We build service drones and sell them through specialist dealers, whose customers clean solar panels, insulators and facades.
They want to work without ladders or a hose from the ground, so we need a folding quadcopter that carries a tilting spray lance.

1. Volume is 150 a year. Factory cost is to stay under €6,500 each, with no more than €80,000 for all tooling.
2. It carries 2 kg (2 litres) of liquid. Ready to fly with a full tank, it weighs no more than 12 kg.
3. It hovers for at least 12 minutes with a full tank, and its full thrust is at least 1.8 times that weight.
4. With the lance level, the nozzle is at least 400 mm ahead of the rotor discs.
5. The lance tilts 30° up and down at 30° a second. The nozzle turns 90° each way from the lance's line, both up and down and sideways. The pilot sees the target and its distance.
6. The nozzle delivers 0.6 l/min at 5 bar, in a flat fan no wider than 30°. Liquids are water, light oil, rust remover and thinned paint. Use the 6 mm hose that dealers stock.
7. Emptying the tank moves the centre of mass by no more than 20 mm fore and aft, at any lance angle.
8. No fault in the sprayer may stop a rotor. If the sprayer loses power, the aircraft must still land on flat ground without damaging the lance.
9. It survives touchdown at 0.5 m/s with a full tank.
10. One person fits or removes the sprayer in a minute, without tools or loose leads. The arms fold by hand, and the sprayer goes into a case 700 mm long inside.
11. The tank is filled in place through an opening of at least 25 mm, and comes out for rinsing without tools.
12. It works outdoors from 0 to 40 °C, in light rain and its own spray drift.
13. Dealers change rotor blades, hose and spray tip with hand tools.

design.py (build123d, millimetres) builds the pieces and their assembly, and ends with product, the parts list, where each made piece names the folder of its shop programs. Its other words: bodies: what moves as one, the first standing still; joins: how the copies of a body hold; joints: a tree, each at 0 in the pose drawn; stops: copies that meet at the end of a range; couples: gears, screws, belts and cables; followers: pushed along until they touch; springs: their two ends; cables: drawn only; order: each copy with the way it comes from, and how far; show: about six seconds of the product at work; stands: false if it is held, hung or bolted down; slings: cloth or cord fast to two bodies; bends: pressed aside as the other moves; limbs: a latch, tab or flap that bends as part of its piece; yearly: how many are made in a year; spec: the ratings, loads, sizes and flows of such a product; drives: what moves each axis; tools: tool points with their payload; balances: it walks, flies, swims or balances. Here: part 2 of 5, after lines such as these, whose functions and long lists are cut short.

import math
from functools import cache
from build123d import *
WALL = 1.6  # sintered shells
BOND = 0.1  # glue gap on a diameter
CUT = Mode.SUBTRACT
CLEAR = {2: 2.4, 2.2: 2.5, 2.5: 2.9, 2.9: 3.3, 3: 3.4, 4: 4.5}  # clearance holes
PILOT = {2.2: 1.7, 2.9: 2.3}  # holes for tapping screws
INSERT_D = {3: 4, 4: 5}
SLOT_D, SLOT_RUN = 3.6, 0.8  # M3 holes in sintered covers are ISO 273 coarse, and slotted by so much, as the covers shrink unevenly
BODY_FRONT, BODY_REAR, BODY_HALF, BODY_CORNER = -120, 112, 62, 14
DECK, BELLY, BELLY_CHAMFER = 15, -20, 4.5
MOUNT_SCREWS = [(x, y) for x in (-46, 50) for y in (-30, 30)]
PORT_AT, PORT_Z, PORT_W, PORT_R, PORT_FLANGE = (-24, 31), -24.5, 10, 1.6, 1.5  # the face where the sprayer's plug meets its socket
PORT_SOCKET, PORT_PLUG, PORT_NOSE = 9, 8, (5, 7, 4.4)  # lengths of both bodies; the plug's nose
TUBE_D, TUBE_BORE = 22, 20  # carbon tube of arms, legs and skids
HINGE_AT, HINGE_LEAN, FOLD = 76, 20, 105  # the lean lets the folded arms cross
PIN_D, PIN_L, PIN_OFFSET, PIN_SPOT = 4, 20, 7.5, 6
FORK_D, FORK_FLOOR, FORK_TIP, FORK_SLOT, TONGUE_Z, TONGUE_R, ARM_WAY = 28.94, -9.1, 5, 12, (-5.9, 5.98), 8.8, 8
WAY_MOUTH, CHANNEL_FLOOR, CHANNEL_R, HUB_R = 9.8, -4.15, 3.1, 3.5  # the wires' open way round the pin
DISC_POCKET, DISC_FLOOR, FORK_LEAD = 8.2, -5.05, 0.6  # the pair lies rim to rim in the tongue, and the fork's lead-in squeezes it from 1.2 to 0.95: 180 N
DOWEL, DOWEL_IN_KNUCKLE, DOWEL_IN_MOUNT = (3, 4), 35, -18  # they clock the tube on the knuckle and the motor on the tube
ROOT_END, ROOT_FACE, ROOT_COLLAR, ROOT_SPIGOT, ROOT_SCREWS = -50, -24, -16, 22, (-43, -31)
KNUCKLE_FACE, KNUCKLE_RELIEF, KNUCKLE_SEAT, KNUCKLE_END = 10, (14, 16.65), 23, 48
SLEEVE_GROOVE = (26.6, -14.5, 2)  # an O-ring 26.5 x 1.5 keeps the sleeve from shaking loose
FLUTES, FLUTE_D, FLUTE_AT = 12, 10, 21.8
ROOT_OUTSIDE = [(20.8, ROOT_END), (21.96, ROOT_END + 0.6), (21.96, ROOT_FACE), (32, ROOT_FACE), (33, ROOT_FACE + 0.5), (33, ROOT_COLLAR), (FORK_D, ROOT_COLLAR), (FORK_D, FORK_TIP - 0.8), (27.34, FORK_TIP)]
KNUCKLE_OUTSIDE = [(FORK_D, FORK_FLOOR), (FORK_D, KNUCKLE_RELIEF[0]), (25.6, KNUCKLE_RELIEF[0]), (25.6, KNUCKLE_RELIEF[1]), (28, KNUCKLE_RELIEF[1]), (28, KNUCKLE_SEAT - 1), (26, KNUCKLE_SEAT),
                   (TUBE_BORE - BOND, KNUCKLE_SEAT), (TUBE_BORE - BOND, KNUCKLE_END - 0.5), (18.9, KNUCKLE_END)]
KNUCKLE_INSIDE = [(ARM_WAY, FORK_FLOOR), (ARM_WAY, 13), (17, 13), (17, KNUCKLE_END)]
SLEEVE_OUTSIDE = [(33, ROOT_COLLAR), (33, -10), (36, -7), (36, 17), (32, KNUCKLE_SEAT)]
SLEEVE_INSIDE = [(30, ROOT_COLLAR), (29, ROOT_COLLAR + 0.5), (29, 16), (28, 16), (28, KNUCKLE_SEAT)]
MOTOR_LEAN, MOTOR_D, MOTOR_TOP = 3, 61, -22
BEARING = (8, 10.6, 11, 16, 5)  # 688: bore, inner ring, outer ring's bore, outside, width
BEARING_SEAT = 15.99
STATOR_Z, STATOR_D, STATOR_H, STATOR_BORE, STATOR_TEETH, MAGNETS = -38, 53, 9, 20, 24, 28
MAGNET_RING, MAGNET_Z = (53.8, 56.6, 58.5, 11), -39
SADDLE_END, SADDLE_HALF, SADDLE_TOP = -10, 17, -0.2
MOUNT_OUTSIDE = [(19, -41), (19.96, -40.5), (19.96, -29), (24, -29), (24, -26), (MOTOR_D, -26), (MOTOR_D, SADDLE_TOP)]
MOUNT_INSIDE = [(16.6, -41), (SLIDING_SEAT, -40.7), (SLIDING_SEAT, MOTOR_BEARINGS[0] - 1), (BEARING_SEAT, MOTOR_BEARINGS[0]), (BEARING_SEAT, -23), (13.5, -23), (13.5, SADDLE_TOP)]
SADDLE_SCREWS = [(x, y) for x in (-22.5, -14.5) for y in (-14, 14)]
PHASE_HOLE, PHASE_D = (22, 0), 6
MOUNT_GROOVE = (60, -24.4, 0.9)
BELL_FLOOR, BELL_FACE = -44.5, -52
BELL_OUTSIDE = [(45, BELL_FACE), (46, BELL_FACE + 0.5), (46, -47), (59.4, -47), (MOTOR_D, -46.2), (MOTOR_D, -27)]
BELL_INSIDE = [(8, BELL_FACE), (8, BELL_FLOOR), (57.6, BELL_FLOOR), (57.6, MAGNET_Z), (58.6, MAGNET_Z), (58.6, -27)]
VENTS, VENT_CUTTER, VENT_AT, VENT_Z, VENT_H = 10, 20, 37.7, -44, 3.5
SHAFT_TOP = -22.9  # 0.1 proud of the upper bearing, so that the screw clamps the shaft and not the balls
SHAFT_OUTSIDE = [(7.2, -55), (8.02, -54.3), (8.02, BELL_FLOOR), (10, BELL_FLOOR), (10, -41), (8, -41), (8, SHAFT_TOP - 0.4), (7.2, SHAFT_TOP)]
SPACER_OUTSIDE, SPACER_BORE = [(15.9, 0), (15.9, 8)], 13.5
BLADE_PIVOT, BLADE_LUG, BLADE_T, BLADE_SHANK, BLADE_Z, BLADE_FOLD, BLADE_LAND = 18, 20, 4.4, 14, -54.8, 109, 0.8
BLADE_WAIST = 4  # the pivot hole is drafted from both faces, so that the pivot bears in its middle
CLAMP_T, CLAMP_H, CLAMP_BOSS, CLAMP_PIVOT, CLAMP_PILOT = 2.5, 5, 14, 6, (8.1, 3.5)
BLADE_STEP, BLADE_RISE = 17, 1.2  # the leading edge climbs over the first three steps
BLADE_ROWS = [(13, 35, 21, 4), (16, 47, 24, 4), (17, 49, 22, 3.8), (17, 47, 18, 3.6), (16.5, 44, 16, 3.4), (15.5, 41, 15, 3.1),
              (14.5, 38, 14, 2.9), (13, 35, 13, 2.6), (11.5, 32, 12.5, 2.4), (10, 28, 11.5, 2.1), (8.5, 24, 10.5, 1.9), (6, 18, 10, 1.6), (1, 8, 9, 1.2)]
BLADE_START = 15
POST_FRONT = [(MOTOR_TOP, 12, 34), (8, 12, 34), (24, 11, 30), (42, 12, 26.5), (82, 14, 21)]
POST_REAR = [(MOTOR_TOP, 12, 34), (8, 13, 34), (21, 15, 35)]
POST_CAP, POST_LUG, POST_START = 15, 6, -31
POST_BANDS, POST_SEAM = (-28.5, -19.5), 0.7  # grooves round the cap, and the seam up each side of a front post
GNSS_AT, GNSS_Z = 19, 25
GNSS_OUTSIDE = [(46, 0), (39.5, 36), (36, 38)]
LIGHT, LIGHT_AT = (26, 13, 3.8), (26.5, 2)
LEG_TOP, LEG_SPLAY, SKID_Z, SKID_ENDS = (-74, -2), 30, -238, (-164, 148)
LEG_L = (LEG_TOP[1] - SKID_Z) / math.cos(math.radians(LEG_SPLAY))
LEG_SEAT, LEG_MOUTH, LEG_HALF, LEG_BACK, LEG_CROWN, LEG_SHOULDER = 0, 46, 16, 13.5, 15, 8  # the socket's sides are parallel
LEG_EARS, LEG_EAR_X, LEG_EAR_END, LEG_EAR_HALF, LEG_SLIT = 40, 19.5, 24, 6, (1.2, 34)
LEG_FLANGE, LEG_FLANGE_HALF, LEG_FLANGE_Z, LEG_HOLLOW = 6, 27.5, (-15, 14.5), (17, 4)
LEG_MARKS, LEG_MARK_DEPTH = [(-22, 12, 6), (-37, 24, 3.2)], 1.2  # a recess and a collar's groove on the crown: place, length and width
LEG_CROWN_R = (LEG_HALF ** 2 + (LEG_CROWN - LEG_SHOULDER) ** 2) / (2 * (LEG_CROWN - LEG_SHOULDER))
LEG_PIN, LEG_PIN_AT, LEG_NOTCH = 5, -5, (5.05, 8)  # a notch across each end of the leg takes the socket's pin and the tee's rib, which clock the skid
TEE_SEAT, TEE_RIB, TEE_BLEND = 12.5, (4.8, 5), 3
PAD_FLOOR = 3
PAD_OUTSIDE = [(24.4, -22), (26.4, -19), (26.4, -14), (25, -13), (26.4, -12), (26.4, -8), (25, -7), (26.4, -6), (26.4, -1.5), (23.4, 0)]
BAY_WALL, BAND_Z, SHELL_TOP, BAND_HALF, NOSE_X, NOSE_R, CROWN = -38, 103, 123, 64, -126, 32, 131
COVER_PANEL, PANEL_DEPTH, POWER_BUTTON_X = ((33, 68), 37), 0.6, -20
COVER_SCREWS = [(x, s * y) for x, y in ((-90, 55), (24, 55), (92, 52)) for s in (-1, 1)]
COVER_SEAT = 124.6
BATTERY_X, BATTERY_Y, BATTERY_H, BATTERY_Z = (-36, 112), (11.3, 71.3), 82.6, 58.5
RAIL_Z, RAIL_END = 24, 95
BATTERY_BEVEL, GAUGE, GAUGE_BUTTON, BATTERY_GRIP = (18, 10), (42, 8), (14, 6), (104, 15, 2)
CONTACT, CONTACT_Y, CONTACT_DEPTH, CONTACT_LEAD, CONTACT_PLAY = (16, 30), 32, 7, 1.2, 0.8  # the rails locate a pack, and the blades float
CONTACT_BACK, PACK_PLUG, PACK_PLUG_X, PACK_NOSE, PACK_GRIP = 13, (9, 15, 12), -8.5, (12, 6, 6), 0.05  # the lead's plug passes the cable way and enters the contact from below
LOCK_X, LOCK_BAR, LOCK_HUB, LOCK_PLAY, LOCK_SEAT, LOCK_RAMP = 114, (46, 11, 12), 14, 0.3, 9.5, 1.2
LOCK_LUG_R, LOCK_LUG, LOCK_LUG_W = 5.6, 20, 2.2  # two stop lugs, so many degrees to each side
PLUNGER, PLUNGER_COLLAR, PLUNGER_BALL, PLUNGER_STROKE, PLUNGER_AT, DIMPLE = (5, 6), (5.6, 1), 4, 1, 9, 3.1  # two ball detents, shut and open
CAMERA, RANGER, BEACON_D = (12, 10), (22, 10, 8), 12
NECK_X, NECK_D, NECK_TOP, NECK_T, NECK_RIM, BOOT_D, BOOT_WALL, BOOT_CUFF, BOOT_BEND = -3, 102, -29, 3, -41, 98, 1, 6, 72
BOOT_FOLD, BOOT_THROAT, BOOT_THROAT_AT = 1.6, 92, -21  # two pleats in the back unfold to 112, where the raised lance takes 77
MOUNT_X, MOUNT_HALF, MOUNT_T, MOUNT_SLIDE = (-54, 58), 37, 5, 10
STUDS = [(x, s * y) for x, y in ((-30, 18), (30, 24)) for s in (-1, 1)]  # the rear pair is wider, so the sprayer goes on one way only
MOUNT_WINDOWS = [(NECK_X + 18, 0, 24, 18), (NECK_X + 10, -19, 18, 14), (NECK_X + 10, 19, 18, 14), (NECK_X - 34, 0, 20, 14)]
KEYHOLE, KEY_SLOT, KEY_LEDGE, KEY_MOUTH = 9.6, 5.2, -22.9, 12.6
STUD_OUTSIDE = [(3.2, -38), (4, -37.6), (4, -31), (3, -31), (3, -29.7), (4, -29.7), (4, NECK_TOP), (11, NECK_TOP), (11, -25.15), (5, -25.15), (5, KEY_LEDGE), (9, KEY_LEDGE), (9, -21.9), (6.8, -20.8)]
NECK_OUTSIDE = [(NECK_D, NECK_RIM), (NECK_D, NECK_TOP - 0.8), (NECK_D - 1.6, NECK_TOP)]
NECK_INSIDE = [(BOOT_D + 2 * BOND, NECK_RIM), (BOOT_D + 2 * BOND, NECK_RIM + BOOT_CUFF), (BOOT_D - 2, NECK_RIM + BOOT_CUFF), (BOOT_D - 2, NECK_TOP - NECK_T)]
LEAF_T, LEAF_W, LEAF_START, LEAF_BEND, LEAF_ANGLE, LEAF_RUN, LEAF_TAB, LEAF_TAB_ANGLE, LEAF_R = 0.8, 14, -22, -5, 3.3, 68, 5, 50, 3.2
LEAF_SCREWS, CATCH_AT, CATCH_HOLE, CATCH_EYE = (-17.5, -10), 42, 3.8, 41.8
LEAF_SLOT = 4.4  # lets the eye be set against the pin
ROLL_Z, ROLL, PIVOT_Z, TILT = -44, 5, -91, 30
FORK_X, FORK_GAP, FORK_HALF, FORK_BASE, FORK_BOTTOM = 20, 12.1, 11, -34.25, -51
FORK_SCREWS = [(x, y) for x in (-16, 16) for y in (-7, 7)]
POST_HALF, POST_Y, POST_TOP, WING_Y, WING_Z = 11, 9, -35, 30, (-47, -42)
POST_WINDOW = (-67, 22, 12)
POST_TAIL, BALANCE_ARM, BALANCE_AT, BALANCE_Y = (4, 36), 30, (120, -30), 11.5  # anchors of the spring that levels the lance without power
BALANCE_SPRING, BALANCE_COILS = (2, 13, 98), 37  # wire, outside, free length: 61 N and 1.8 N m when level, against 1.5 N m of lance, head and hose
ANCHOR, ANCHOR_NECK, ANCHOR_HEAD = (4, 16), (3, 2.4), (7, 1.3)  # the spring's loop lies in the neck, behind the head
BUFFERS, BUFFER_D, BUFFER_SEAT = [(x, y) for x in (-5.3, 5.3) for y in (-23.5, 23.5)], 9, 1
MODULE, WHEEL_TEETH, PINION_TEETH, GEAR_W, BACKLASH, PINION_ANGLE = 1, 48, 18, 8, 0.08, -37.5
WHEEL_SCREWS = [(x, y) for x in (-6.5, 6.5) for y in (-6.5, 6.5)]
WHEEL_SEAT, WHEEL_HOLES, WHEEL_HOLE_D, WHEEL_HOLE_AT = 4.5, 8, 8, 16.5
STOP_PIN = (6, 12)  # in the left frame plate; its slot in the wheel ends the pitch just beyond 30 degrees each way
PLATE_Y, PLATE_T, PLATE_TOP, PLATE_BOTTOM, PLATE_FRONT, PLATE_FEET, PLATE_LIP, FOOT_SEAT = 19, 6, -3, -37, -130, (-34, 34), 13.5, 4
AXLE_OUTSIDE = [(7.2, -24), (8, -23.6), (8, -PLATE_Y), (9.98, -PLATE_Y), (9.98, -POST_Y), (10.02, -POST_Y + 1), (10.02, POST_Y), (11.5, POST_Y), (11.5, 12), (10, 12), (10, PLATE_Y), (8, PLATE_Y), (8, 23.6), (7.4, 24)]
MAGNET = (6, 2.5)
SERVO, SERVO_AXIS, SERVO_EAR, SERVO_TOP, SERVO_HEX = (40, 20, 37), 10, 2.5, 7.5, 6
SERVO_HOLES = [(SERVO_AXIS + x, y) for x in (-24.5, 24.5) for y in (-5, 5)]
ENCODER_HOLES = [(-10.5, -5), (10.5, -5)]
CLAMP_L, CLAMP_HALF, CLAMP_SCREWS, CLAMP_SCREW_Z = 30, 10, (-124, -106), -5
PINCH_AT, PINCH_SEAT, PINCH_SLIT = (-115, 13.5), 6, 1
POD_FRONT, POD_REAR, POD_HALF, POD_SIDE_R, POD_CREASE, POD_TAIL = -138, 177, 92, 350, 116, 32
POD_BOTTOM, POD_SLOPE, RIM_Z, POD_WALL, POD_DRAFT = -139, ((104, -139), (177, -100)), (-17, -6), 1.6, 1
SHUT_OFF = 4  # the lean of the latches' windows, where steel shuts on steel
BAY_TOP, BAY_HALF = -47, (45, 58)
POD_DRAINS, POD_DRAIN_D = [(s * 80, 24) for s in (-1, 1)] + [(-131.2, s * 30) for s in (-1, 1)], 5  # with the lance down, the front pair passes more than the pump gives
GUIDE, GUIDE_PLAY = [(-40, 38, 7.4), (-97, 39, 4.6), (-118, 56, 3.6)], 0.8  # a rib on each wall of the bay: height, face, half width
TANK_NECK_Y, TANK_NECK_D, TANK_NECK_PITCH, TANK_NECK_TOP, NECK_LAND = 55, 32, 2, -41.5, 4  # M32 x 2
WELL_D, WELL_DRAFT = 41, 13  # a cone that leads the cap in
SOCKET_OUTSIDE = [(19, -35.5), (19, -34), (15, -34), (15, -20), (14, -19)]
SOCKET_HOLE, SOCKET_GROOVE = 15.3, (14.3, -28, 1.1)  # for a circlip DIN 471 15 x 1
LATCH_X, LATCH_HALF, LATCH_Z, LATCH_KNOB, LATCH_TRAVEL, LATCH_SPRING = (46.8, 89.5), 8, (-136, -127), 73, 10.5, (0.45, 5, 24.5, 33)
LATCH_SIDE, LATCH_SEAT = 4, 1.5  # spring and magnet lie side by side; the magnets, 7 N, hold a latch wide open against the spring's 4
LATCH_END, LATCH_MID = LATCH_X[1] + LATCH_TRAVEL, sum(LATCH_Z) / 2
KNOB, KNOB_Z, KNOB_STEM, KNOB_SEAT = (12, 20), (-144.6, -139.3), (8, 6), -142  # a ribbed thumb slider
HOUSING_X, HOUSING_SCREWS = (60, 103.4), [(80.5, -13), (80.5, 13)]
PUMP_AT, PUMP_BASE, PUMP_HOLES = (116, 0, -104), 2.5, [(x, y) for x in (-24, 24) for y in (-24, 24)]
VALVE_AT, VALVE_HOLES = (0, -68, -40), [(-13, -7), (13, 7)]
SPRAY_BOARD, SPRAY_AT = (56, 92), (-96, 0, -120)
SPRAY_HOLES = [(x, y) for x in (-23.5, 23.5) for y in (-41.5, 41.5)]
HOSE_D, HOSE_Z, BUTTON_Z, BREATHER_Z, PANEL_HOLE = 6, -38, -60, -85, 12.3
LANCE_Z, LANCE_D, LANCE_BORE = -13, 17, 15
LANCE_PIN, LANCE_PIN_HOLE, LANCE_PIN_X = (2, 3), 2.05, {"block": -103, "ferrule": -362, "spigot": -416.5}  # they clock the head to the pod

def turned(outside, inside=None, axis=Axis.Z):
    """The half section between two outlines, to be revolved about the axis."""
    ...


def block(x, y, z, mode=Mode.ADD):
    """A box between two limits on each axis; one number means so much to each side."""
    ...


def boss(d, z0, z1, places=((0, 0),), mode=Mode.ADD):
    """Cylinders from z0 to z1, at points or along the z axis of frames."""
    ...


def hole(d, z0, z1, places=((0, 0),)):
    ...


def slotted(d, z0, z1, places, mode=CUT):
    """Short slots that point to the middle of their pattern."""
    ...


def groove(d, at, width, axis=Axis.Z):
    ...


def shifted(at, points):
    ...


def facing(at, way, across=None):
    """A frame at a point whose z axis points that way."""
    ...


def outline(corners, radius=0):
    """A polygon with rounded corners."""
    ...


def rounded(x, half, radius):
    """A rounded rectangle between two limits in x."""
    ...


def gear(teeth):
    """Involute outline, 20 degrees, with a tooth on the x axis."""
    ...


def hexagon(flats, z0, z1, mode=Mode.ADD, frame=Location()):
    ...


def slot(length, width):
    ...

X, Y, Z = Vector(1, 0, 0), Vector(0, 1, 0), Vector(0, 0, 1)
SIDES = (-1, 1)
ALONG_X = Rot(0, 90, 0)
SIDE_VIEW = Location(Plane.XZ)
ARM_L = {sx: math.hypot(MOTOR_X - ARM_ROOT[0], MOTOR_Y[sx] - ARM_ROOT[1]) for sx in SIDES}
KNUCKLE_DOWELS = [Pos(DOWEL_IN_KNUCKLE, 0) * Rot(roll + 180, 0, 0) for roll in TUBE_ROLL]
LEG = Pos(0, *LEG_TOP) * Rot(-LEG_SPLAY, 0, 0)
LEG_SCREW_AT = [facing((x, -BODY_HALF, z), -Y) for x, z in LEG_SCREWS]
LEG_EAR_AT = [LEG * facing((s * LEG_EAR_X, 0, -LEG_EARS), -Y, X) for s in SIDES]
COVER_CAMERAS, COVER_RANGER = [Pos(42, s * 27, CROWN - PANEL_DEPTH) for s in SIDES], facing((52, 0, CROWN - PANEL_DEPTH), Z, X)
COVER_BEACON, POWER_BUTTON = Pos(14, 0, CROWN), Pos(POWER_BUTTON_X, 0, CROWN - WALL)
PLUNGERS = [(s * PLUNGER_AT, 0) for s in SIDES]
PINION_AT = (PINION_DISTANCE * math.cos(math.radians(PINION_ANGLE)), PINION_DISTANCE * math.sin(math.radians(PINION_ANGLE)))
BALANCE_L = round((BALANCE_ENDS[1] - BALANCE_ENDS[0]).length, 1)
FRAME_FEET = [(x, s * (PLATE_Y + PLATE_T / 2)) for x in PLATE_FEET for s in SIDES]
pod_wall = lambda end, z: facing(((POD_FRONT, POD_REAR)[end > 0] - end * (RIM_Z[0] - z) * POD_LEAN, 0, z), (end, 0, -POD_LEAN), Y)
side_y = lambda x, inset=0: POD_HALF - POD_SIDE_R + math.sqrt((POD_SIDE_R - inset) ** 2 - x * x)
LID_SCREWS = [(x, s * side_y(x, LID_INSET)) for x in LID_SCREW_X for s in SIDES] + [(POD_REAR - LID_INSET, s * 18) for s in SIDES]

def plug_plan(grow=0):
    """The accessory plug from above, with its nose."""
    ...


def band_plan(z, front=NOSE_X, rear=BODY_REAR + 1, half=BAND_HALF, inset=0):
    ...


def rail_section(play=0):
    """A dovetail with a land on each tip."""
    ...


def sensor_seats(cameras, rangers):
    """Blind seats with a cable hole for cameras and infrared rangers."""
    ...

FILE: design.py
@cache
def make_top_cover():
    with BuildPart() as cover:
        loft([band_plan(SHELL_TOP), band_plan(COVER_SEAT), band_plan(127.5, -102, 110, 60), band_plan(CROWN, -56, 74, 44)], ruled=True)
        loft([band_plan(SHELL_TOP, -114, 108, 59), band_plan(125.7, -101, 107, 57), band_plan(CROWN - WALL, -55, 73, 43)], ruled=True, mode=CUT)
        slotted(9, SHELL_TOP, 126.8, COVER_SCREWS, Mode.ADD)
        slotted(6.4, COVER_SEAT, CROWN, COVER_SCREWS)
        slotted(SLOT_D, SHELL_TOP, CROWN, COVER_SCREWS)
        (start, end), half = COVER_PANEL
        extrude(Pos(0, 0, CROWN - WALL) * rounded((start - 2, end + 2), half + 2, 8), amount=-PANEL_DEPTH)
        extrude(Pos(0, 0, CROWN) * rounded(*COVER_PANEL, 6), amount=-PANEL_DEPTH, mode=CUT)
        boss(19, -WALL, 0, [POWER_BUTTON])
        hole(15.6, 0, WALL, [POWER_BUTTON])
        hole(PANEL_HOLE, -WALL, 0, [POWER_BUTTON])
        sensor_seats(COVER_CAMERAS, [COVER_RANGER])
        hole(BEACON_D + 0.3, 0, -3, [COVER_BEACON])
    return cover.part


@cache
def make_battery():
    (front, rear), (inner, outer), (run, rise), half = BATTERY_X, BATTERY_Y, BATTERY_BEVEL, BATTERY_H / 2
    face = lambda y, x0, x1, h, r: Pos(0, y, 0) * SIDE_VIEW * rounded((x0, x1), h, r)
    with BuildPart() as pack:
        loft([face(inner, front, rear, half, 3), face(outer - rise, front, rear, half, 3), face(outer, front + run, rear - 13, half - 6.5, 1.5)], ruled=True)
        gauge = facing((front + run / 2, outer - rise / 2, 0), (-rise, run, 0), Z)  # charge gauge and its button
        extrude(gauge * rounded((-GAUGE[0] / 2, GAUGE[0] / 2), GAUGE[1] / 2, 2), amount=-0.6, mode=CUT)
        boss(GAUGE_BUTTON[1], -0.6, -0.1, [gauge * Pos(GAUGE_BUTTON[0], 0)])
        hole(BATTERY_GRIP[1], -BATTERY_GRIP[2], 0, [facing((BATTERY_GRIP[0], outer, 0), Y)])  # a thumb notch
        with BuildSketch(Plane.YZ.offset(rear)):  # the lock bears on this pad
            SlotOverall(52, 29)
            with Locations((inner - 20, 0)):
                Rectangle(40, 30, mode=CUT)
        extrude(amount=LOCK_X - rear - 0.1)
        for z in (-RAIL_Z, RAIL_Z):
            extrude(Pos(front, 0, z) * Location(Plane.YZ) * rail_section(0.3), amount=RAIL_END - front, dir=X, mode=CUT)
        with Locations((0, CONTACT_Y)):
            block((front, front + CONTACT_DEPTH + CONTACT_LEAD), CONTACT[0] / 2 + CONTACT_PLAY, CONTACT[1] / 2 + CONTACT_PLAY, CUT)
    return pack.part


@cache
def make_battery_contact():
    with BuildPart() as plug:
        block((-CONTACT_BACK, CONTACT_DEPTH + 1.8), CONTACT[0] / 2, CONTACT[1] / 2)
        chamfer(plug.edges().group_by(Axis.X)[-1], CONTACT_LEAD)
        block((0, 1.6), CONTACT[0] / 2 + 2, CONTACT[1] / 2 + 2)
        extrude(Pos(PACK_PLUG_X, 0, -CONTACT[1] / 2) * pack_nose(), amount=PACK_NOSE[2] + 0.5, mode=CUT)
    return plug.part


def pack_nose(grip=0):
    """Bevelled at one end, so that it fits one way round only."""
    long, wide = PACK_NOSE[0] / 2, (PACK_NOSE[1] + grip) / 2
    return outline([(-wide, -long), (wide, -long), (wide, long - 2), (wide - 2, long), (2 - wide, long), (-wide, long - 2)])


@cache
def make_battery_plug():
    """z = 0 is its shoulder."""
    thick, wide, length = PACK_PLUG
    with BuildPart() as plug:
        extrude(pack_nose(PACK_GRIP), amount=PACK_NOSE[2])
        chamfer(plug.edges().group_by(Axis.Z)[-1], 0.5)
        extrude(rounded((-thick / 2, thick / 2), wide / 2, 1.5), amount=-length)
    return plug.part


@cache
def make_battery_lock():
    """z = 0 is the battery frame's face. The ramp under the bar draws a proud pack home."""
    length, width, top = LOCK_BAR
    with BuildPart() as lock:
        extrude(Pos(0, 0, LOCK_PLAY) * slot(length, width), amount=top - LOCK_PLAY)
        chamfer(lock.edges().group_by(Axis.Z)[0] + lock.edges().group_by(Axis.Z)[-1], LOCK_RAMP)
        boss(LOCK_HUB, LOCK_PLAY, top)
        with BuildSketch(Plane.XY.offset(LOCK_PLAY)):
            for turn in (-90, 90):
                SlotArc(Edge.make_circle(LOCK_LUG_R, start_angle=turn - LOCK_LUG, end_angle=turn + LOCK_LUG), LOCK_LUG_W)
        extrude(amount=-1.6 - LOCK_PLAY)
        hole(5.3, 0, top)
        hole(11.4, LOCK_SEAT, top)
        hole(PLUNGER[0] - 0.04, 0, LOCK_PLAY + PLUNGER[1] + 0.4, PLUNGERS)
        hole(PLUNGER_COLLAR[0] + 0.3, 0, LOCK_PLAY + PLUNGER_COLLAR[1], PLUNGERS)
    return lock.part


# Aircraft: arms

@cache
def make_arm_root(lean):
    with BuildPart() as root:
        revolve(turned(ROOT_OUTSIDE, ARM_WAY, Axis.X), Axis.X)
        groove(*SLEEVE_GROOVE, Axis.X)
        block((FORK_FLOOR, FORK_TIP), FORK_D, FORK_SLOT / 2, CUT)
        lead = [(FORK_TIP - FORK_LEAD, FORK_SLOT / 2), (FORK_TIP, FORK_SLOT / 2 + FORK_LEAD)]
        extrude(SIDE_VIEW * outline(lead + [(x, -z) for x, z in lead[::-1]]), amount=FORK_D, both=True, mode=CUT)
        with Locations(facing((FORK_FLOOR, 0, 0), X)):
            CounterSinkHole(ARM_WAY / 2, WAY_MOUTH / 2, 2, 90)
        hole(PIN_SPOT, PIN_L / 2, FORK_D, [(0, PIN_OFFSET)])
        hole(PIN_D - 0.02, -FORK_D, FORK_D, [(0, PIN_OFFSET)])
        hole(4, -ROOT_SPIGOT, ROOT_SPIGOT, [Pos(x, 0) * Rot(-lean, 0, 0) for x in ROOT_SCREWS])
    return root.part


def make_left_arm_root():
    return make_arm_root(HINGE_LEAN)


def make_right_arm_root():
    return make_arm_root(-HINGE_LEAN)


def heel_relief():
    """The tongue's heel is rounded on the side that swings; its square side stops the open arm."""
    with BuildSketch() as relief:
        Polygon((FORK_FLOOR, PIN_OFFSET - 2.5), (-TONGUE_R, PIN_OFFSET), (0, PIN_OFFSET), (0, FORK_D), (FORK_FLOOR, FORK_D), align=None)
        with Locations((0, PIN_OFFSET)):
            Circle(TONGUE_R, mode=CUT)
    return relief.sketch


def wire_channel():
    """Above its lower cheek the tongue is only a round hub on a neck: the wires bend round it, and no edge sweeps across their bore."""
    flank = Vector(1, 0).rotate(Axis.Z, 180 - FOLD)
    start = Vector(0, PIN_OFFSET) + flank.rotate(Axis.Z, 90) * HUB_R
    end = start + flank * FORK_D
    with BuildSketch() as channel:
        Polygon((-FORK_D, -FORK_D), (KNUCKLE_FACE, -FORK_D), (KNUCKLE_FACE, PIN_OFFSET), (0, PIN_OFFSET), start, end, (-FORK_D, end.Y), align=None)
        with Locations((0, PIN_OFFSET)):
            Circle(HUB_R, mode=CUT)
        fillet([v for v in channel.vertices() if abs(v.Y - PIN_OFFSET) < 0.01], CHANNEL_R)
    return channel.sketch


@cache
def make_arm_knuckle():
    with BuildPart() as knuckle:
        revolve(turned(KNUCKLE_OUTSIDE, KNUCKLE_INSIDE, Axis.X), Axis.X)
        for s, cheek in zip(SIDES, TONGUE_Z):
            block((FORK_FLOOR, KNUCKLE_FACE), FORK_D, (cheek, s * FORK_D), CUT)
        extrude(heel_relief(), amount=FORK_SLOT, both=True, mode=CUT)
        extrude(Pos(0, 0, CHANNEL_FLOOR) * wire_channel(), amount=FORK_SLOT, dir=Z, mode=CUT)
        hole(PIN_D + 0.03, -FORK_SLOT, FORK_SLOT, [(0, PIN_OFFSET)])
        hole(DISC_POCKET, -FORK_SLOT, DISC_FLOOR, [(0, PIN_OFFSET)])
        hole(DOWEL[0] - 0.02, 0, TUBE_D / 2, KNUCKLE_DOWELS)
    return knuckle.part


@cache
def make_lock_sleeve():
    with BuildPart() as sleeve:
        revolve(turned(SLEEVE_OUTSIDE, SLEEVE_INSIDE, Axis.X), Axis.X)
        with BuildSketch(Plane.YZ.offset(ROOT_COLLAR)):
            with PolarLocations(FLUTE_AT, FLUTES):
                Circle(FLUTE_D / 2)
        extrude(amount=KNUCKLE_SEAT - ROOT_COLLAR, mode=CUT)
    return sleeve.part


@cache
def make_tube(d, bore, length):
    with BuildPart() as tube:
        boss(d, 0, length)
        hole(bore, 0, length)
    return tube.part


@cache
def make_drilled_tube(d, bore, length, *holes):
    """Each hole goes through one wall: its diameter, its place along the tube, and its turn from x."""
    with BuildPart() as tube:
        add(make_tube(d, bore, length))
        for size, at, turn in holes:
            hole(size, 0, d, [Pos(0, 0, at) * Rot(0, 0, turn) * ALONG_X])
    return tube.part


def make_arm_tube(sx):
    places = (DOWEL_IN_KNUCKLE - KNUCKLE_SEAT, ARM_TUBE_L[sx] - SADDLE_END + DOWEL_IN_MOUNT)
    return make_drilled_tube(TUBE_D, TUBE_BORE, ARM_TUBE_L[sx], *[(DOWEL[0] + BOND, at, 0) for at in places])


@cache
def make_leg_tube():
    width, depth = LEG_NOTCH
    with BuildPart() as tube:
        add(make_tube(TUBE_D, TUBE_BORE, LEG_TUBE_L))
        for z in (0, LEG_TUBE_L):
            extrude(facing((0, 0, z), X, Z) * slot(2 * depth, width), amount=TUBE_D, both=True, mode=CUT)
    return tube.part


ARM_TUBE_L = {sx: ARM_L[sx] - HINGE_AT - KNUCKLE_SEAT + SADDLE_END for sx in SIDES}
LEG_TUBE_L, SKID_TUBE_L = LEG_L - LEG_SEAT - TEE_SEAT, SKID_ENDS[1] - SKID_ENDS[0] - 2 * PAD_FLOOR


@cache
def make_motor_mount():
    with BuildPart() as mount:
        revolve(turned(MOUNT_OUTSIDE, MOUNT_INSIDE))
        with BuildSketch(Plane.XY.offset(MOTOR_TOP)):
            Circle(MOTOR_D)
            add(rounded((-MOTOR_D, SADDLE_END), SADDLE_HALF, 0), mode=CUT)
        extrude(amount=-MOTOR_TOP, mode=CUT)
        hole(TUBE_D + BOND, -MOTOR_D, 0, [ALONG_X])
        hole(2.5, -9, 0, SADDLE_SCREWS)
        hole(DOWEL[0] - 0.02, MOUNT_OUTSIDE[4][1], 0, [(DOWEL_IN_MOUNT, 0)])
        hole(PHASE_D, -27, MOTOR_TOP, [PHASE_HOLE])
        groove(*MOUNT_GROOVE)
    return mount.part


@cache
def make_motor_stator():
    with BuildPart() as stator:
        with BuildSketch():
            Circle(STATOR_BORE / 2 + 5)
            with PolarLocations(STATOR_D / 2 - 7, STATOR_TEETH):
                Rectangle(12, 2)
            with PolarLocations(STATOR_D / 2 - 0.75, STATOR_TEETH):
                Rectangle(1.3, 5)
            Circle(STATOR_BORE / 2, mode=CUT)
        extrude(amount=STATOR_H)
        with BuildSketch(Plane.XY.offset(-1.8)):  # windings
            with PolarLocations(STATOR_D / 2 - 6, STATOR_TEETH):
                Trapezoid(5.4, 8.4, 83, rotation=90)
        extrude(amount=STATOR_H + 3.6)
    return stator.part


@cache
def make_magnet_ring():
    bore, back, outside, height = MAGNET_RING
    with BuildPart() as ring:
        with BuildSketch():
            Circle(outside / 2)
            Circle(bore / 2, mode=CUT)
            with PolarLocations(back / 2 - 1, MAGNETS):
                Rectangle(2, 1.2, mode=CUT)
        extrude(amount=height)
    return ring.part


@cache
def make_motor_bell():
    with BuildPart() as bell:
        revolve(turned(BELL_OUTSIDE, BELL_INSIDE))
        with BuildSketch(Plane.XY.offset(VENT_Z)):
            with PolarLocations(VENT_AT, VENTS):
                Circle(VENT_CUTTER / 2)
        extrude(amount=VENT_H, mode=CUT)
        hole(3, BELL_FACE, BELL_FLOOR, [(s * BLADE_PIVOT, 0) for s in SIDES])
    return bell.part


@cache
def make_motor_shaft():
    with BuildPart() as shaft:
        revolve(turned(SHAFT_OUTSIDE))
        hole(4, SHAFT_TOP - 9, SHAFT_TOP)
    return shaft.part


@cache
def make_bearing_spacer():
    with BuildPart() as spacer:
        revolve(turned(SPACER_OUTSIDE, SPACER_BORE))
    return spacer.part


@cache
def make_blade_clamp():
    pivots = [(s * BLADE_PIVOT, 0) for s in SIDES]
    with BuildPart() as clamp:
        extrude(slot(2 * BLADE_PIVOT + BLADE_LUG, BLADE_LUG), amount=-CLAMP_T)
        boss(CLAMP_BOSS, 0, CLAMP_H)
        boss(CLAMP_PIVOT, 0, CLAMP_H, pivots)
        hole(CLAMP_PILOT[0], CLAMP_H - CLAMP_PILOT[1], CLAMP_H)
        hole(CLEAR[3], -CLAMP_T, CLAMP_H, pivots)
    return clamp.part


def blade_chords(hand):
    """Leading edge, trailing edge, thickness and land at each step, blending out of the shank's full section; hand 1 turns anticlockwise seen from above."""
    for x in (BLADE_SHANK, BLADE_START):
        yield Vector(x, hand * BLADE_LUG / 2), Vector(x, -hand * BLADE_LUG / 2), BLADE_T, BLADE_T
    for k, (lead, chord, angle, thick) in enumerate(BLADE_ROWS, 1):
        front = Vector(BLADE_START + k * BLADE_STEP, hand * lead, min(k, 3) * BLADE_RISE)
        yield front, front - Vector(0, hand * math.cos(math.radians(angle)), math.sin(math.radians(angle))) * chord, thick, BLADE_LAND


@cache
def make_blade(hand):
    sections, crown = [], 0.8
    for front, back, thick, land in blade_chords(hand):
        upper, lower = ([front + (back - front) * at + Z * s * (land / 2 + share * (thick - land) * full) for at, full in ((0, 0), (0.1, 0.62), (0.33, 1), (0.7, 0.62), (1, 0))]
                        for s, share in ((1, crown), (-1, 1 - crown)))
        sections.append(Face(Wire([Edge.make_spline(upper), Edge.make_line(upper[-1], lower[-1]), Edge.make_spline(lower[::-1]), Edge.make_line(lower[0], upper[0])])))
    with BuildPart() as blade:
        loft(sections)
        with BuildSketch():
            Circle(BLADE_LUG / 2)
            add(rounded((0, BLADE_SHANK), BLADE_LUG / 2, 0))
        extrude(amount=BLADE_T / 2, both=True)
        with BuildSketch():
            Circle(CLAMP_PIVOT / 2 + 0.1)
        extrude(amount=BLADE_T / 2, both=True, taper=-BLADE_WAIST, mode=CUT)
    return blade.part


def make_left_hand_blade():
    return make_blade(-1)


def make_right_hand_blade():
    return make_blade(1)


def post_rings(rows, inset=0):
    return [Face(Wire.make_circle(d / 2 - inset, Plane((x, 0, z)))) for z, x, d in rows]


def post_body(rows, top):
    """What both antenna posts share: the column, the housing over the motor controller, and the cap that clamps the tube."""
    start, half = SADDLE_END + 0.2, SADDLE_HALF - 0.6
    arch = lambda inset: Location(Plane.YZ) * outline([(inset - half, -40), (half - inset, -40), (half - inset, POST_CAP + 1 - inset), (inset - half, POST_CAP + 1 - inset)], 10 - inset)
    with BuildPart() as post:
        loft(post_rings(rows))
        extrude(Pos(start, 0, 0) * arch(0), amount=rows[0][1] - start, dir=X)
        with BuildSketch(Plane.YZ.offset(POST_START)):
            Circle(POST_CAP)
            split(bisect_by=Plane.XZ.offset(-0.2), keep=Keep.BOTTOM)
        extrude(amount=start - POST_START + 1)
        block((SADDLE_SCREWS[0][0] - 4, start + 1), SADDLE_HALF, (0.2, POST_LUG))
        loft(post_rings(rows[:-1] + [(rows[-1][0] - top, *rows[-1][1:])], 1.6), mode=CUT)
        extrude(Pos(start + WALL, 0, 0) * arch(WALL), amount=rows[0][1] - start - WALL, dir=X, mode=CUT)
        block(40, 40, (MOTOR_TOP - 30, MOTOR_TOP), CUT)
        hole(TUBE_D + BOND, POST_START, start + WALL + 1, [ALONG_X])
        for x in POST_BANDS:
            groove(2 * POST_CAP - 2, x, 2, Axis.X)
        hole(5, POST_LUG, POST_CAP + 2, SADDLE_SCREWS)
        hole(CLEAR[2.5], 0, POST_LUG, SADDLE_SCREWS)
        light = facing((LIGHT_AT[0], 0, LIGHT_AT[1]), X, Z)
        extrude(light * Pos(0, 0, -1.5) * rounded((-LIGHT[0] / 2 - 2, LIGHT[0] / 2 + 2), LIGHT[1] / 2 + 2, 3), amount=4.5)
        extrude(light * rounded((-LIGHT[0] / 2 - 0.15, LIGHT[0] / 2 + 0.15), LIGHT[1] / 2 + 0.15, 1.5), amount=8, mode=CUT)
        hole(4, -3, 0, [light])
    return post.part


@cache
def make_front_post():
    top, middle, _ = POST_FRONT[-1]
    with BuildPart() as post:
        add(post_body(POST_FRONT, 2))
        with BuildPart(mode=CUT):
            block((middle - 2 - POST_SEAM / 2, middle - 2 + POST_SEAM / 2), 20, (POST_CAP + 3, top - 3))
            loft(post_rings(POST_FRONT, 0.4), mode=CUT)
        boss(11, top - 12, top - 1, [(middle, 0)])  # seat of the radio antenna
        hole(8.2, top - 12, top - 2, [(middle, 0)])
    return post.part


@cache
def make_rear_post():
    with BuildPart() as post:
        add(post_body(POST_REAR, 0))
        loft(post_rings([(GNSS_Z - 6, POST_REAR[-1][1] + 0.5, 34), (GNSS_Z - 1.5, GNSS_AT, 45.5), (GNSS_Z, GNSS_AT, 45.5)]), ruled=True)
        boss(41.5, GNSS_Z, GNSS_Z + 3, [(GNSS_AT, 0)])
        hole(38, GNSS_Z, GNSS_Z + 3, [(GNSS_AT, 0)])
        hole(22, GNSS_Z - 7, GNSS_Z, [(GNSS_AT - 2, 0)])
    return post.part


@cache
def make_antenna_cap():
    with BuildPart() as cap:
        revolve(turned(GNSS_OUTSIDE, [(41.8, 0), (41.8, 4), (36.4, 35), (34, 36.4), (0, 36.4), (0, GNSS_OUTSIDE[-1][1])]))
    return cap.part


# Aircraft: landing gear

def leg_side():
    """The leg socket seen along x."""
    top, lean = LEG_FLANGE_Z[1], math.radians(LEG_SPLAY)
    head = (top - LEG_TOP[1] - LEG_CROWN * math.sin(lean)) / math.cos(lean)
    along = [tuple((LEG * Pos(0, y, z)).position)[1:] for y, z in ((-LEG_CROWN, head), (-LEG_CROWN, -LEG_MOUTH), (LEG_BACK, -LEG_MOUTH))]
    return Location(Plane.YZ) * outline([(-BODY_HALF, top)] + along + [(-BODY_HALF, LEG_FLANGE_Z[0])])


def leg_flange():
    return Pos(0, -BODY_HALF, sum(LEG_FLANGE_Z) / 2) * SIDE_VIEW * rounded((-LEG_FLANGE_HALF, LEG_FLANGE_HALF), (LEG_FLANGE_Z[1] - LEG_FLANGE_Z[0]) / 2, 3)


def leg_marks():
    return [LEG * facing((0, -LEG_CROWN, z), -Y, X) * slot(length, width) for z, length, width in LEG_MARKS]


@cache
def make_leg_socket():
    with BuildSketch() as corners:  # what the crown's arc takes off the outer side
        add(outline([(-LEG_HALF, -LEG_SHOULDER), (-LEG_HALF, -2 * LEG_CROWN), (LEG_HALF, -2 * LEG_CROWN), (LEG_HALF, -LEG_SHOULDER)]))
        with Locations((0, LEG_CROWN_R - LEG_CROWN)):
            Circle(LEG_CROWN_R, mode=CUT)
    with BuildPart() as socket:
        extrude(leg_side(), amount=LEG_HALF, both=True)
        extrude(LEG * corners.sketch, amount=LEG_MOUTH, both=True, mode=CUT)
        extrude(leg_flange(), amount=LEG_FLANGE, dir=-Y)
        with Locations(LEG):
            block(LEG_EAR_END, LEG_EAR_HALF, (-LEG_MOUTH, LEG_MOUTH - 2 * LEG_EARS))
            block(LEG_EAR_END, LEG_SLIT[0] / 2, (-LEG_MOUTH, LEG_SLIT[1] - LEG_MOUTH), CUT)  # the slit that two screws draw shut
        hole(TUBE_D + BOND, -LEG_SEAT, -LEG_MOUTH, [LEG])
        hole(*LEG_HOLLOW, -LEG_SEAT, [LEG])
        hole(LEG_PIN - 0.02, -LEG_HALF, LEG_HALF, [LEG * Pos(0, 0, LEG_PIN_AT) * ALONG_X])
        hole(3, -LEG_EAR_HALF, 0, LEG_EAR_AT)
        hole(CLEAR[3], 0, LEG_EAR_HALF, LEG_EAR_AT)
        hole(CLEAR[4], 0, LEG_FLANGE, LEG_SCREW_AT)
        for mark in leg_marks():
            extrude(mark, amount=-LEG_MARK_DEPTH, mode=CUT)
    return socket.part


@cache
def make_skid_tee():
    with BuildPart() as tee:
        boss(26, -18, 18, [ALONG_X])
        revolve(turned([(25.6, 0), (25.6, 17), (27, 19), (27, 30), (24.6, 36)]))
        fillet(tee.edges().filter_by(GeomType.BSPLINE), TEE_BLEND)
        hole(TUBE_D + 2 * BOND, -18, 18, [ALONG_X])
        hole(TUBE_D + 2 * BOND, TEE_SEAT, 36)
        block(TUBE_D / 2 + 0.5, TEE_RIB[0] / 2, (TEE_SEAT, TEE_SEAT + TEE_RIB[1]))
    return tee.part


@cache
def make_skid_pad():
    with BuildPart() as pad:
        revolve(turned(PAD_OUTSIDE))
        hole(TUBE_D + BOND, PAD_OUTSIDE[0][1], -PAD_FLOOR)
    return pad.part

# Sprayer: quick mount, neck and gimbal

def keyholes(d):
    with BuildSketch() as shape:
        with Locations(*[(NECK_X + x + MOUNT_SLIDE / 2, y) for x, y in STUDS]):
            SlotCenterToCenter(MOUNT_SLIDE, d)
    return shape.sketch


def mount_windows():
    with BuildSketch() as shape:
        for x, y, length, width in MOUNT_WINDOWS:
            with Locations((x, y)):
                SlotOverall(length, width)
    return shape.sketch


def port_notch():
    """Room for the accessory socket, and for the plug as it comes up and slides into it."""
    x, y = PORT_AT
    return Pos(x, y + 5) * rounded((-PORT_SOCKET - 2, PORT_PLUG + MOUNT_SLIDE + 2.5), PORT_W / 2 + 5.5, 3.2)


KEY_ENTRIES = [(NECK_X + x + MOUNT_SLIDE, y) for x, y in STUDS]


@cache
def make_quick_mount():
    under = BELLY - MOUNT_T
    with BuildPart() as mount:
        extrude(Pos(0, 0, under) * rounded(MOUNT_X, MOUNT_HALF, 7), amount=MOUNT_T)
        extrude(Pos(0, 0, under) * keyholes(KEY_SLOT), amount=MOUNT_T, mode=CUT)
        extrude(Pos(0, 0, KEY_LEDGE) * keyholes(KEYHOLE), amount=MOUNT_T, mode=CUT)
        with Locations(*[facing((x, y, under), -Z) for x, y in KEY_ENTRIES]):
            CounterSinkHole(KEYHOLE / 2, KEY_MOUTH / 2, MOUNT_T, 90)
        extrude(Pos(0, 0, under) * port_notch(), amount=MOUNT_T, mode=CUT)
        extrude(Pos(0, 0, under) * mount_windows(), amount=MOUNT_T, mode=CUT)
        with Locations(*[facing((x, y, under), -Z) for x, y in MOUNT_SCREWS]):
            CounterSinkHole(CLEAR[3] / 2, 3.36, MOUNT_T, 90)
        hole(3, under, BELLY, [(NECK_X + x, 0) for x in LEAF_SCREWS])
    return mount.part


@cache
def make_mount_latch():
    """A leaf spring that presses on the neck plate; its eye drops over the plate's pin, and a thumb lifts its tab."""
    with BuildPart() as leaf:
        with BuildSketch(Plane.XZ):
            with BuildLine():
                base = Line((LEAF_START, -LEAF_T / 2), (LEAF_BEND, -LEAF_T / 2))
                first = JernArc(base @ 1, base % 1, LEAF_R + LEAF_T / 2, -LEAF_ANGLE)
                run = PolarLine(first @ 1, LEAF_RUN, direction=first % 1)
                second = JernArc(run @ 1, run % 1, LEAF_R + LEAF_T / 2, -LEAF_TAB_ANGLE)
                PolarLine(second @ 1, LEAF_TAB, direction=second % 1)
            trace(line_width=LEAF_T)
        extrude(amount=LEAF_W / 2, both=True)
        with BuildSketch():
            with Locations(*[(x, 0) for x in LEAF_SCREWS]):
                SlotOverall(LEAF_SLOT, CLEAR[3])
        extrude(amount=-LEAF_T, mode=CUT)
        hole(CATCH_HOLE, -2, 2, [Pos(LEAF_BEND, 0, -LEAF_T / 2) * Rot(0, LEAF_ANGLE, 0) * Pos(CATCH_EYE - LEAF_BEND, 0)])
    return leaf.part


@cache
def make_mount_stud():
    with BuildPart() as stud:
        revolve(turned(STUD_OUTSIDE))
    return stud.part


@cache
def make_neck_plate():
    with BuildPart() as plate:
        revolve(turned(NECK_OUTSIDE, NECK_INSIDE + [(0, NECK_TOP - NECK_T), (0, NECK_TOP)]))
        hole(4.1, NECK_TOP - NECK_T, NECK_TOP, STUDS)
        hole(2.98, NECK_TOP - NECK_T, NECK_TOP, [(CATCH_AT, 0)])
        extrude(Pos(PORT_AT[0] - NECK_X, PORT_AT[1], NECK_TOP) * plug_plan(BOND), amount=-NECK_T, mode=CUT)
        with Locations(*[(x, y, NECK_TOP) for x, y in FORK_SCREWS]):
            CounterSinkHole(CLEAR[3] / 2, 3.36, NECK_T, 90)
    return plate.part


def boot_body(inset=0, more=0):
    """The boot's bend with a cuff at each end and two pleats in its back, symmetric about z = 0."""
    ring = lambda turn: Rot(0, turn, 0) * Pos(-BOOT_BEND, 0) * Face(Wire.make_circle(BOOT_D / 2 - inset))
    with BuildPart() as body:
        revolve(ring(-TILT / 2), Axis.Y, TILT)
        for s in SIDES:
            extrude(ring(s * TILT / 2), amount=s * (BOOT_CUFF + more))
        with BuildSketch() as pleat:
            with Locations((-BOOT_BEND, 0)):
                Circle(BOOT_D / 2 + 2)
            with Locations((BOOT_THROAT_AT - BOOT_BEND, 0)):
                Circle(BOOT_THROAT / 2 - inset, mode=CUT)
        for s in SIDES:
            extrude(Rot(0, s * TILT / 4, 0) * pleat.sketch, amount=BOOT_FOLD / 2 + inset, both=True, mode=CUT)
    return body.part


@cache
def make_boot():
    with BuildPart() as boot:
        add(boot_body())
        add(boot_body(BOOT_WALL, 1), mode=CUT)
    return boot.part


@cache
def make_roll_fork():
    top = NECK_TOP - NECK_T
    with BuildPart() as fork:
        block(FORK_X, FORK_HALF, (FORK_BOTTOM, top))
        block(FORK_GAP, FORK_HALF, (FORK_BOTTOM, FORK_BASE), CUT)
        hole(5.98, -FORK_X, FORK_X, [Pos(0, 0, ROLL_Z) * ALONG_X])
        hole(3, top - 8, top, FORK_SCREWS)
    return fork.part


def post_outline():
    """The gimbal post seen along the roll axis: a T whose wings carry the buffers, and whose tail holds the balance spring."""
    tail, foot = POST_TAIL[0], PIVOT_Z - POST_HALF
    right = [(tail, PIVOT_Z - POST_TAIL[1]), (tail, foot), (POST_Y, foot), (POST_Y, WING_Z[0]), (WING_Y, WING_Z[0]), (WING_Y, WING_Z[1]), (POST_Y, WING_Z[1]), (POST_Y, POST_TOP)]
    with BuildSketch() as shape:
        add(outline(right + [(-y, z) for y, z in right[::-1]]))
        fillet([v for v in shape.vertices() if (round(abs(v.X)), round(v.Y)) in ((tail, foot), (POST_Y, WING_Z[0]), (POST_Y, WING_Z[1]))], 3.2)
        with Locations((0, POST_WINDOW[0])):
            SlotOverall(*POST_WINDOW[1:], rotation=90, mode=CUT)
    return shape.sketch


@cache
def make_gimbal_post():
    pivot = Pos(0, 0, PIVOT_Z) * SIDE_VIEW
    with BuildPart() as post:
        extrude(Location(Plane.YZ) * post_outline(), amount=POST_HALF, both=True)
        hole(8, -POST_HALF, POST_HALF, [Pos(0, 0, ROLL_Z) * ALONG_X])
        hole(10, -POST_Y, POST_Y, [pivot])
        hole(ANCHOR[0], -POST_Y, POST_Y, [pivot * Pos(0, -BALANCE_ARM)])
        hole(3, POST_Y - 9, POST_Y, [pivot * Pos(x, y) for x, y in WHEEL_SCREWS])
        hole(BUFFER_D + BOND, WING_Z[1] - BUFFER_SEAT, WING_Z[1], BUFFERS)
    return post.part


@cache
def make_pitch_axle():
    with BuildPart() as axle:
        revolve(turned(AXLE_OUTSIDE))
        hole(MAGNET[0] + BOND, AXLE_OUTSIDE[-1][1] - MAGNET[1], AXLE_OUTSIDE[-1][1])
    return axle.part


WHEEL_WINDOWS = [at.position for at in PolarLocations(WHEEL_HOLE_AT, WHEEL_HOLES, 180 / WHEEL_HOLES) if at.position.Y > -WHEEL_HOLE_AT / 2]


def stop_slot():
    with BuildSketch() as shape:
        SlotArc(Edge.make_circle(WHEEL_HOLE_AT, start_angle=270 - TILT, end_angle=270 + TILT), STOP_PIN[0] + 0.2)
    return shape.sketch


@cache
def make_pitch_wheel():
    with BuildPart() as wheel:
        extrude(gear(WHEEL_TEETH), amount=GEAR_W)
        hole(10, 0, GEAR_W)
        hole(CLEAR[3], 0, GEAR_W, WHEEL_SCREWS)
        hole(6, WHEEL_SEAT, GEAR_W, WHEEL_SCREWS)
        hole(WHEEL_HOLE_D, 0, GEAR_W, WHEEL_WINDOWS)
        extrude(stop_slot(), amount=GEAR_W, dir=Z, mode=CUT)
    return wheel.part


@cache
def make_pitch_pinion():
    with BuildPart() as pinion:
        extrude(gear(PINION_TEETH), amount=GEAR_W)
        hexagon(SERVO_HEX + 0.04, 0, GEAR_W, CUT)
    return pinion.part


def servo_window():
    return rounded((-SERVO_AXIS - 0.2, SERVO[0] - SERVO_AXIS + 0.2), SERVO[1] / 2 + 0.2, 2)


def plate_outline(side):
    """A frame plate seen from the side; the left one (-1) frames the servo, the right one reaches back to the balance spring's anchor."""
    low, (x, z) = LANCE_Z - CLAMP_HALF, BALANCE_AT
    servo_end = PINION_AT[0] + SERVO_HOLES[-1][0] + 5
    rear = [(servo_end, PLATE_BOTTOM), (servo_end, PLATE_TOP)] if side < 0 else [(x + 6, PLATE_BOTTOM), (x + 6, z + 5), (PLATE_FEET[1] + 7, PLATE_TOP)]
    with BuildSketch() as shape:
        add(outline([(PLATE_FRONT, low), (PLATE_FRONT + CLAMP_L, low), (-42, PLATE_BOTTOM), *rear, (PLATE_FRONT, PLATE_TOP)], 3))
        Circle(11.5)
        fillet([v for v in shape.vertices() if abs(v.X) < 12], 3.5)
        add(outline([(-96, -7), (-96, -20), (-58, -29), (-58, -7)], 3.5), mode=CUT)
        add(outline([(-53, -7), (-53, -28), (-17, -28), (-17, -7)], 3.5), mode=CUT)
        if side < 0:
            add(Pos(PINION_AT) * servo_window(), mode=CUT)
        else:
            add(outline([(42, -9), (42, -32), (100, -32), (100, -24)], 3.5), mode=CUT)
            with Locations((-4, -23), PINION_AT):
                Circle(8, mode=CUT)
    return shape.sketch


def plate_screws(side):
    return [(PINION_AT[0] + x, PINION_AT[1] + y) for x, y in SERVO_HOLES] if side < 0 else ENCODER_HOLES


@cache
def make_frame_plate(side):
    """z = 0 is the inner face."""
    outer = -side * PLATE_T
    with BuildPart() as plate:
        extrude(plate_outline(side), amount=outer)
        hole(BEARING_SEAT, 0, -side * BEARING[4])
        hole(PLATE_LIP, 0, outer)
        hole(CLEAR[3], 0, outer, [(x, LANCE_Z + CLAMP_SCREW_Z) for x in CLAMP_SCREWS])
        if side < 0:
            hole(STOP_PIN[0] - 0.02, 0, outer, [(0, -WHEEL_HOLE_AT)])
        else:
            hole(ANCHOR[0], 0, outer, [BALANCE_AT])
        hole(3 if side < 0 else 2, 0, outer, plate_screws(side))
        hole(3, 0, 11, [facing((x, PLATE_BOTTOM, outer / 2), Y) for x in PLATE_FEET])
    return plate.part


def make_left_frame_plate():
    return make_frame_plate(-1)


def make_right_frame_plate():
    return make_frame_plate(1)


def make_balance_spring():
    wire, outer, _ = BALANCE_SPRING
    return make_tube(outer, outer - 2 * wire, BALANCE_L)


BLOCK_SCREWS = [facing((x, s * PLATE_Y, CLAMP_SCREW_Z), s * Y) for s in SIDES for x in CLAMP_SCREWS]


@cache
def make_lance_block():
    """Slit on one side, so that a screw under the lid frees the lance."""
    with BuildPart() as clamp:
        block((PLATE_FRONT, PLATE_FRONT + CLAMP_L), PLATE_Y, CLAMP_HALF)
        hole(LANCE_D + BOND, PLATE_FRONT, PLATE_FRONT + CLAMP_L, [ALONG_X])
        hole(3, 0, -8, BLOCK_SCREWS)
        block((PLATE_FRONT, PLATE_FRONT + CLAMP_L), (0, PLATE_Y), (0, PINCH_SLIT), CUT)
        hole(4, -CLAMP_HALF, 0, [PINCH_AT])
        hole(CLEAR[4], 0, CLAMP_HALF, [PINCH_AT])
        hole(7.5, PINCH_SEAT, CLAMP_HALF, [PINCH_AT])
        hole(LANCE_PIN_HOLE, -CLAMP_HALF, 0, [(LANCE_PIN_X["block"], 0)])
    return clamp.part


# Sprayer: pod and tank

def pod_plan(z, inset=0):
    with BuildSketch() as plan:
        with BuildLine():
            for s in SIDES:
                ThreePointArc(*[(x, s * side_y(x)) for x in (POD_FRONT, 0, POD_CREASE)])
                Line((POD_CREASE, s * side_y(POD_CREASE)), (POD_REAR, s * POD_TAIL))
            Line(*[(POD_FRONT, s * side_y(POD_FRONT)) for s in SIDES])
            Line(*[(POD_REAR, s * POD_TAIL) for s in SIDES])
        make_face()
        for x, radius in ((POD_FRONT, 22), (POD_CREASE, 50), (POD_REAR, 20)):
            fillet([v for v in plan.vertices() if abs(v.X - x) < 0.01], radius)
    rim = plan.face().outer_wire()
    face = Face(rim.offset_2d(-inset) if inset else rim)
    return Pos(0, 0, z) * (face if face.normal_at().Z > 0 else -face)


def bay_section(y, grow=0):
    slope = (BAY_HALF[1] - BAY_HALF[0]) / (BAY_TOP - POD_BOTTOM)
    top, low = BAY_HALF[0] + grow * (1 - slope), BAY_HALF[1] + grow + 30 * slope
    return Pos(0, y, 0) * SIDE_VIEW * outline([(-low, POD_BOTTOM - 30), (low, POD_BOTTOM - 30), (top, BAY_TOP + grow), (-top, BAY_TOP + grow)], 4 + grow)


def guide_ribs(grow=0, drop=0):
    """The two tapered ribs that lead the tank into its bay; grown and dropped, they are the tank's grooves."""
    with BuildPart() as ribs:
        for turn in (0, 180):
            loft([Rot(0, 0, turn) * Pos(0, 0, z - drop - grow * 0.4) * rounded((face - grow, 80), half + grow, 2.5 + grow) for z, face, half in GUIDE], ruled=True)
    return ribs.part


@cache
def pod_body(inset):
    """The pod's lower body, arched over the tank's bay, whose edges are bevelled."""
    (x0, z0), (x1, z1) = POD_SLOPE
    with BuildPart() as body:
        extrude(pod_plan(RIM_Z[0], inset), amount=RIM_Z[0] - POD_BOTTOM - inset, dir=-Z, taper=POD_DRAFT)
        split(bisect_by=Plane((x0, 0, z0), z_dir=(z0 - z1, 0, x1 - x0)).offset(inset))
        loft([bay_section(y, inset * 1.1 + grow) for y, grow in ((-97, 8), (-83, 0), (83, 0), (97, 8))], ruled=True, mode=CUT)
        add(guide_ribs(-inset))
    return body.part


def drafted(d, z0, z1, places, draft=POD_DRAFT):
    """Moulded bosses and cores, of diameter d at the top, that widen downward."""
    with Locations(*[(x, y, (z0 + z1) / 2) for x, y in places]):
        Cone(d / 2 + (z1 - z0) * math.tan(math.radians(draft)), d / 2, z1 - z0)


@cache
def pod_hollows():
    """What the mould's lower half forms inside the shell: screw wells, the tank's socket, the towers of board and pump and the latches' notches."""
    with BuildPart() as hollows:
        drafted(7, BAY_TOP - 1, PLATE_BOTTOM - FOOT_SEAT, FRAME_FEET)
        drafted(WELL_D, BAY_TOP - 1, SOCKET_OUTSIDE[1][1], [(0, TANK_NECK_Y)], WELL_DRAFT)
        drafted(3.2, POD_BOTTOM - 1, SPRAY_AT[2] - 7.5, shifted(SPRAY_AT, SPRAY_HOLES))
        drafted(4.8, POD_BOTTOM - 1, PUMP_AT[2] - 11, shifted(PUMP_AT, PUMP_HOLES))
        for s in SIDES:
            extrude(Pos(0, 0, LATCH_Z[1] + 0.3) * rounded(sorted((s * LATCH_X[0], s * HOUSING_X[0])), LATCH_HALF + 0.25, 0), amount=14, dir=-Z, taper=-SHUT_OFF)
    return hollows.part


@cache
def make_pod_shell():
    floor, roof, neck = POD_BOTTOM + 1, BAY_TOP + 1, [(0, TANK_NECK_Y)]
    with BuildPart() as inside:  # seats on the bay's roof, and posts for valve, board and pump
        drafted(10.2, roof, PLATE_BOTTOM, FRAME_FEET)
        drafted(WELL_D + 1.6 * POD_WALL, roof, SOCKET_OUTSIDE[1][1] + POD_WALL, neck, WELL_DRAFT)
        drafted(19, -33, SOCKET_GROOVE[1], neck)
        drafted(5, roof, VALVE_AT[2], shifted(VALVE_AT, VALVE_HOLES))
        drafted(6, floor, SPRAY_AT[2], shifted(SPRAY_AT, SPRAY_HOLES))
        drafted(7.6, floor, PUMP_AT[2], shifted(PUMP_AT, PUMP_HOLES))
        add(pod_body(POD_WALL / 2), mode=Mode.INTERSECT)
    with BuildPart() as shell:
        add(pod_body(0))
        extrude(pod_wall(-1, -116) * Pos(0, 0, -1) * rounded((-28, 28), 16, 8), amount=2.2)  # ribbed panel
        add(pod_body(POD_WALL), mode=CUT)
        add(inside.part)
        add(pod_hollows(), mode=CUT)
        with Locations(*[pod_wall(-1, z) * Pos(0, 0, 1) for z in range(-126, -104, 5)]):  # its grooves are blind, as this wall faces the spray
            Box(40, 1.6, 2, mode=CUT)
        hole(LANCE_D + 0.6, POD_FRONT - 1, POD_FRONT + 4, [Pos(0, 0, LANCE_Z) * ALONG_X])
        hole(PANEL_HOLE, POD_FRONT - 1, POD_FRONT + 4, [Pos(0, 0, HOSE_Z) * ALONG_X])
        hole(PANEL_HOLE, POD_REAR - 4, POD_REAR + 1, [Pos(0, 0, z) * ALONG_X for z in (BUTTON_Z, BREATHER_Z)])
        hole(CLEAR[3], BAY_TOP, PLATE_BOTTOM, FRAME_FEET)
        hole(SOCKET_HOLE, -35, -26, neck)
        hole(PILOT[2.2], roof + 0.3, VALVE_AT[2], shifted(VALVE_AT, VALVE_HOLES))
        hole(PILOT[2.2], SPRAY_AT[2] - 6, SPRAY_AT[2], shifted(SPRAY_AT, SPRAY_HOLES))
        hole(PILOT[2.9], PUMP_AT[2] - 9.5, PUMP_AT[2], shifted(PUMP_AT, PUMP_HOLES))
        for s in SIDES:
            extrude(Rot(0, 0, 90 - 90 * s) * knob_slot(), amount=2, mode=CUT)
            hole(CLEAR[2.2], POD_BOTTOM, POD_BOTTOM + 2, [(s * x, y) for x, y in HOUSING_SCREWS])
        hole(POD_DRAIN_D, POD_BOTTOM, POD_BOTTOM + 2, POD_DRAINS)
    return shell.part


@cache
def make_pod_rim():
    """The frame that is bonded into the shell and takes the lid's screws; it bridges under the lance."""
    low, high = RIM_Z
    lance = [Pos(0, 0, LANCE_Z) * ALONG_X]
    with BuildSketch(Plane.XY.offset(high)) as lugs:
        for x, y in LID_SCREWS:
            with Locations((x, y)):
                SlotCenterPoint(*([(6, 0), (12, 0)] if x > POD_CREASE else [(0, math.copysign(6, y)), (0, math.copysign(12, y))]), 8.4)
        add(pod_plan(0, 1), mode=Mode.INTERSECT)
    with BuildPart() as rim:
        extrude(pod_plan(low, -0.6), amount=high - low)
        extrude(pod_plan(low, POD_WALL + 0.15), amount=-3.5)
        extrude(pod_plan(low + 2, POD_WALL), amount=high - low, mode=CUT)
        extrude(pod_plan(low + 2, POD_WALL + 1.6), amount=-6, mode=CUT)
        extrude(lugs.sketch, amount=9.5, dir=-Z)
        boss(LANCE_D + 8, POD_FRONT + POD_WALL + 0.3, POD_FRONT + 6, lance)
        split(bisect_by=Plane.XY.offset(high), keep=Keep.BOTTOM)
        hole(LANCE_D + 0.6, POD_FRONT - 2, POD_FRONT + 7, lance)
        hole(INSERT_D[3], low, high, LID_SCREWS)
    return rim.part


def knob_slot():
    """It stops the shut latch; the open one meets its housing first."""
    run = LATCH_TRAVEL + 0.6
    return Pos(LATCH_KNOB + run / 2, 0, POD_BOTTOM) * slot(run + KNOB_STEM[0], KNOB_STEM[1] + 0.5)


def latch_seats(x, way, depth):
    """In a face at x, blind holes for the spring and the magnet."""
    hole(LATCH_SPRING[1] + 0.6, 0, depth, [facing((x, -LATCH_SIDE, LATCH_MID), way)])
    hole(MAGNET[0] + 2 * BOND, 0, MAGNET[1], [facing((x, LATCH_SIDE, LATCH_MID), way)])
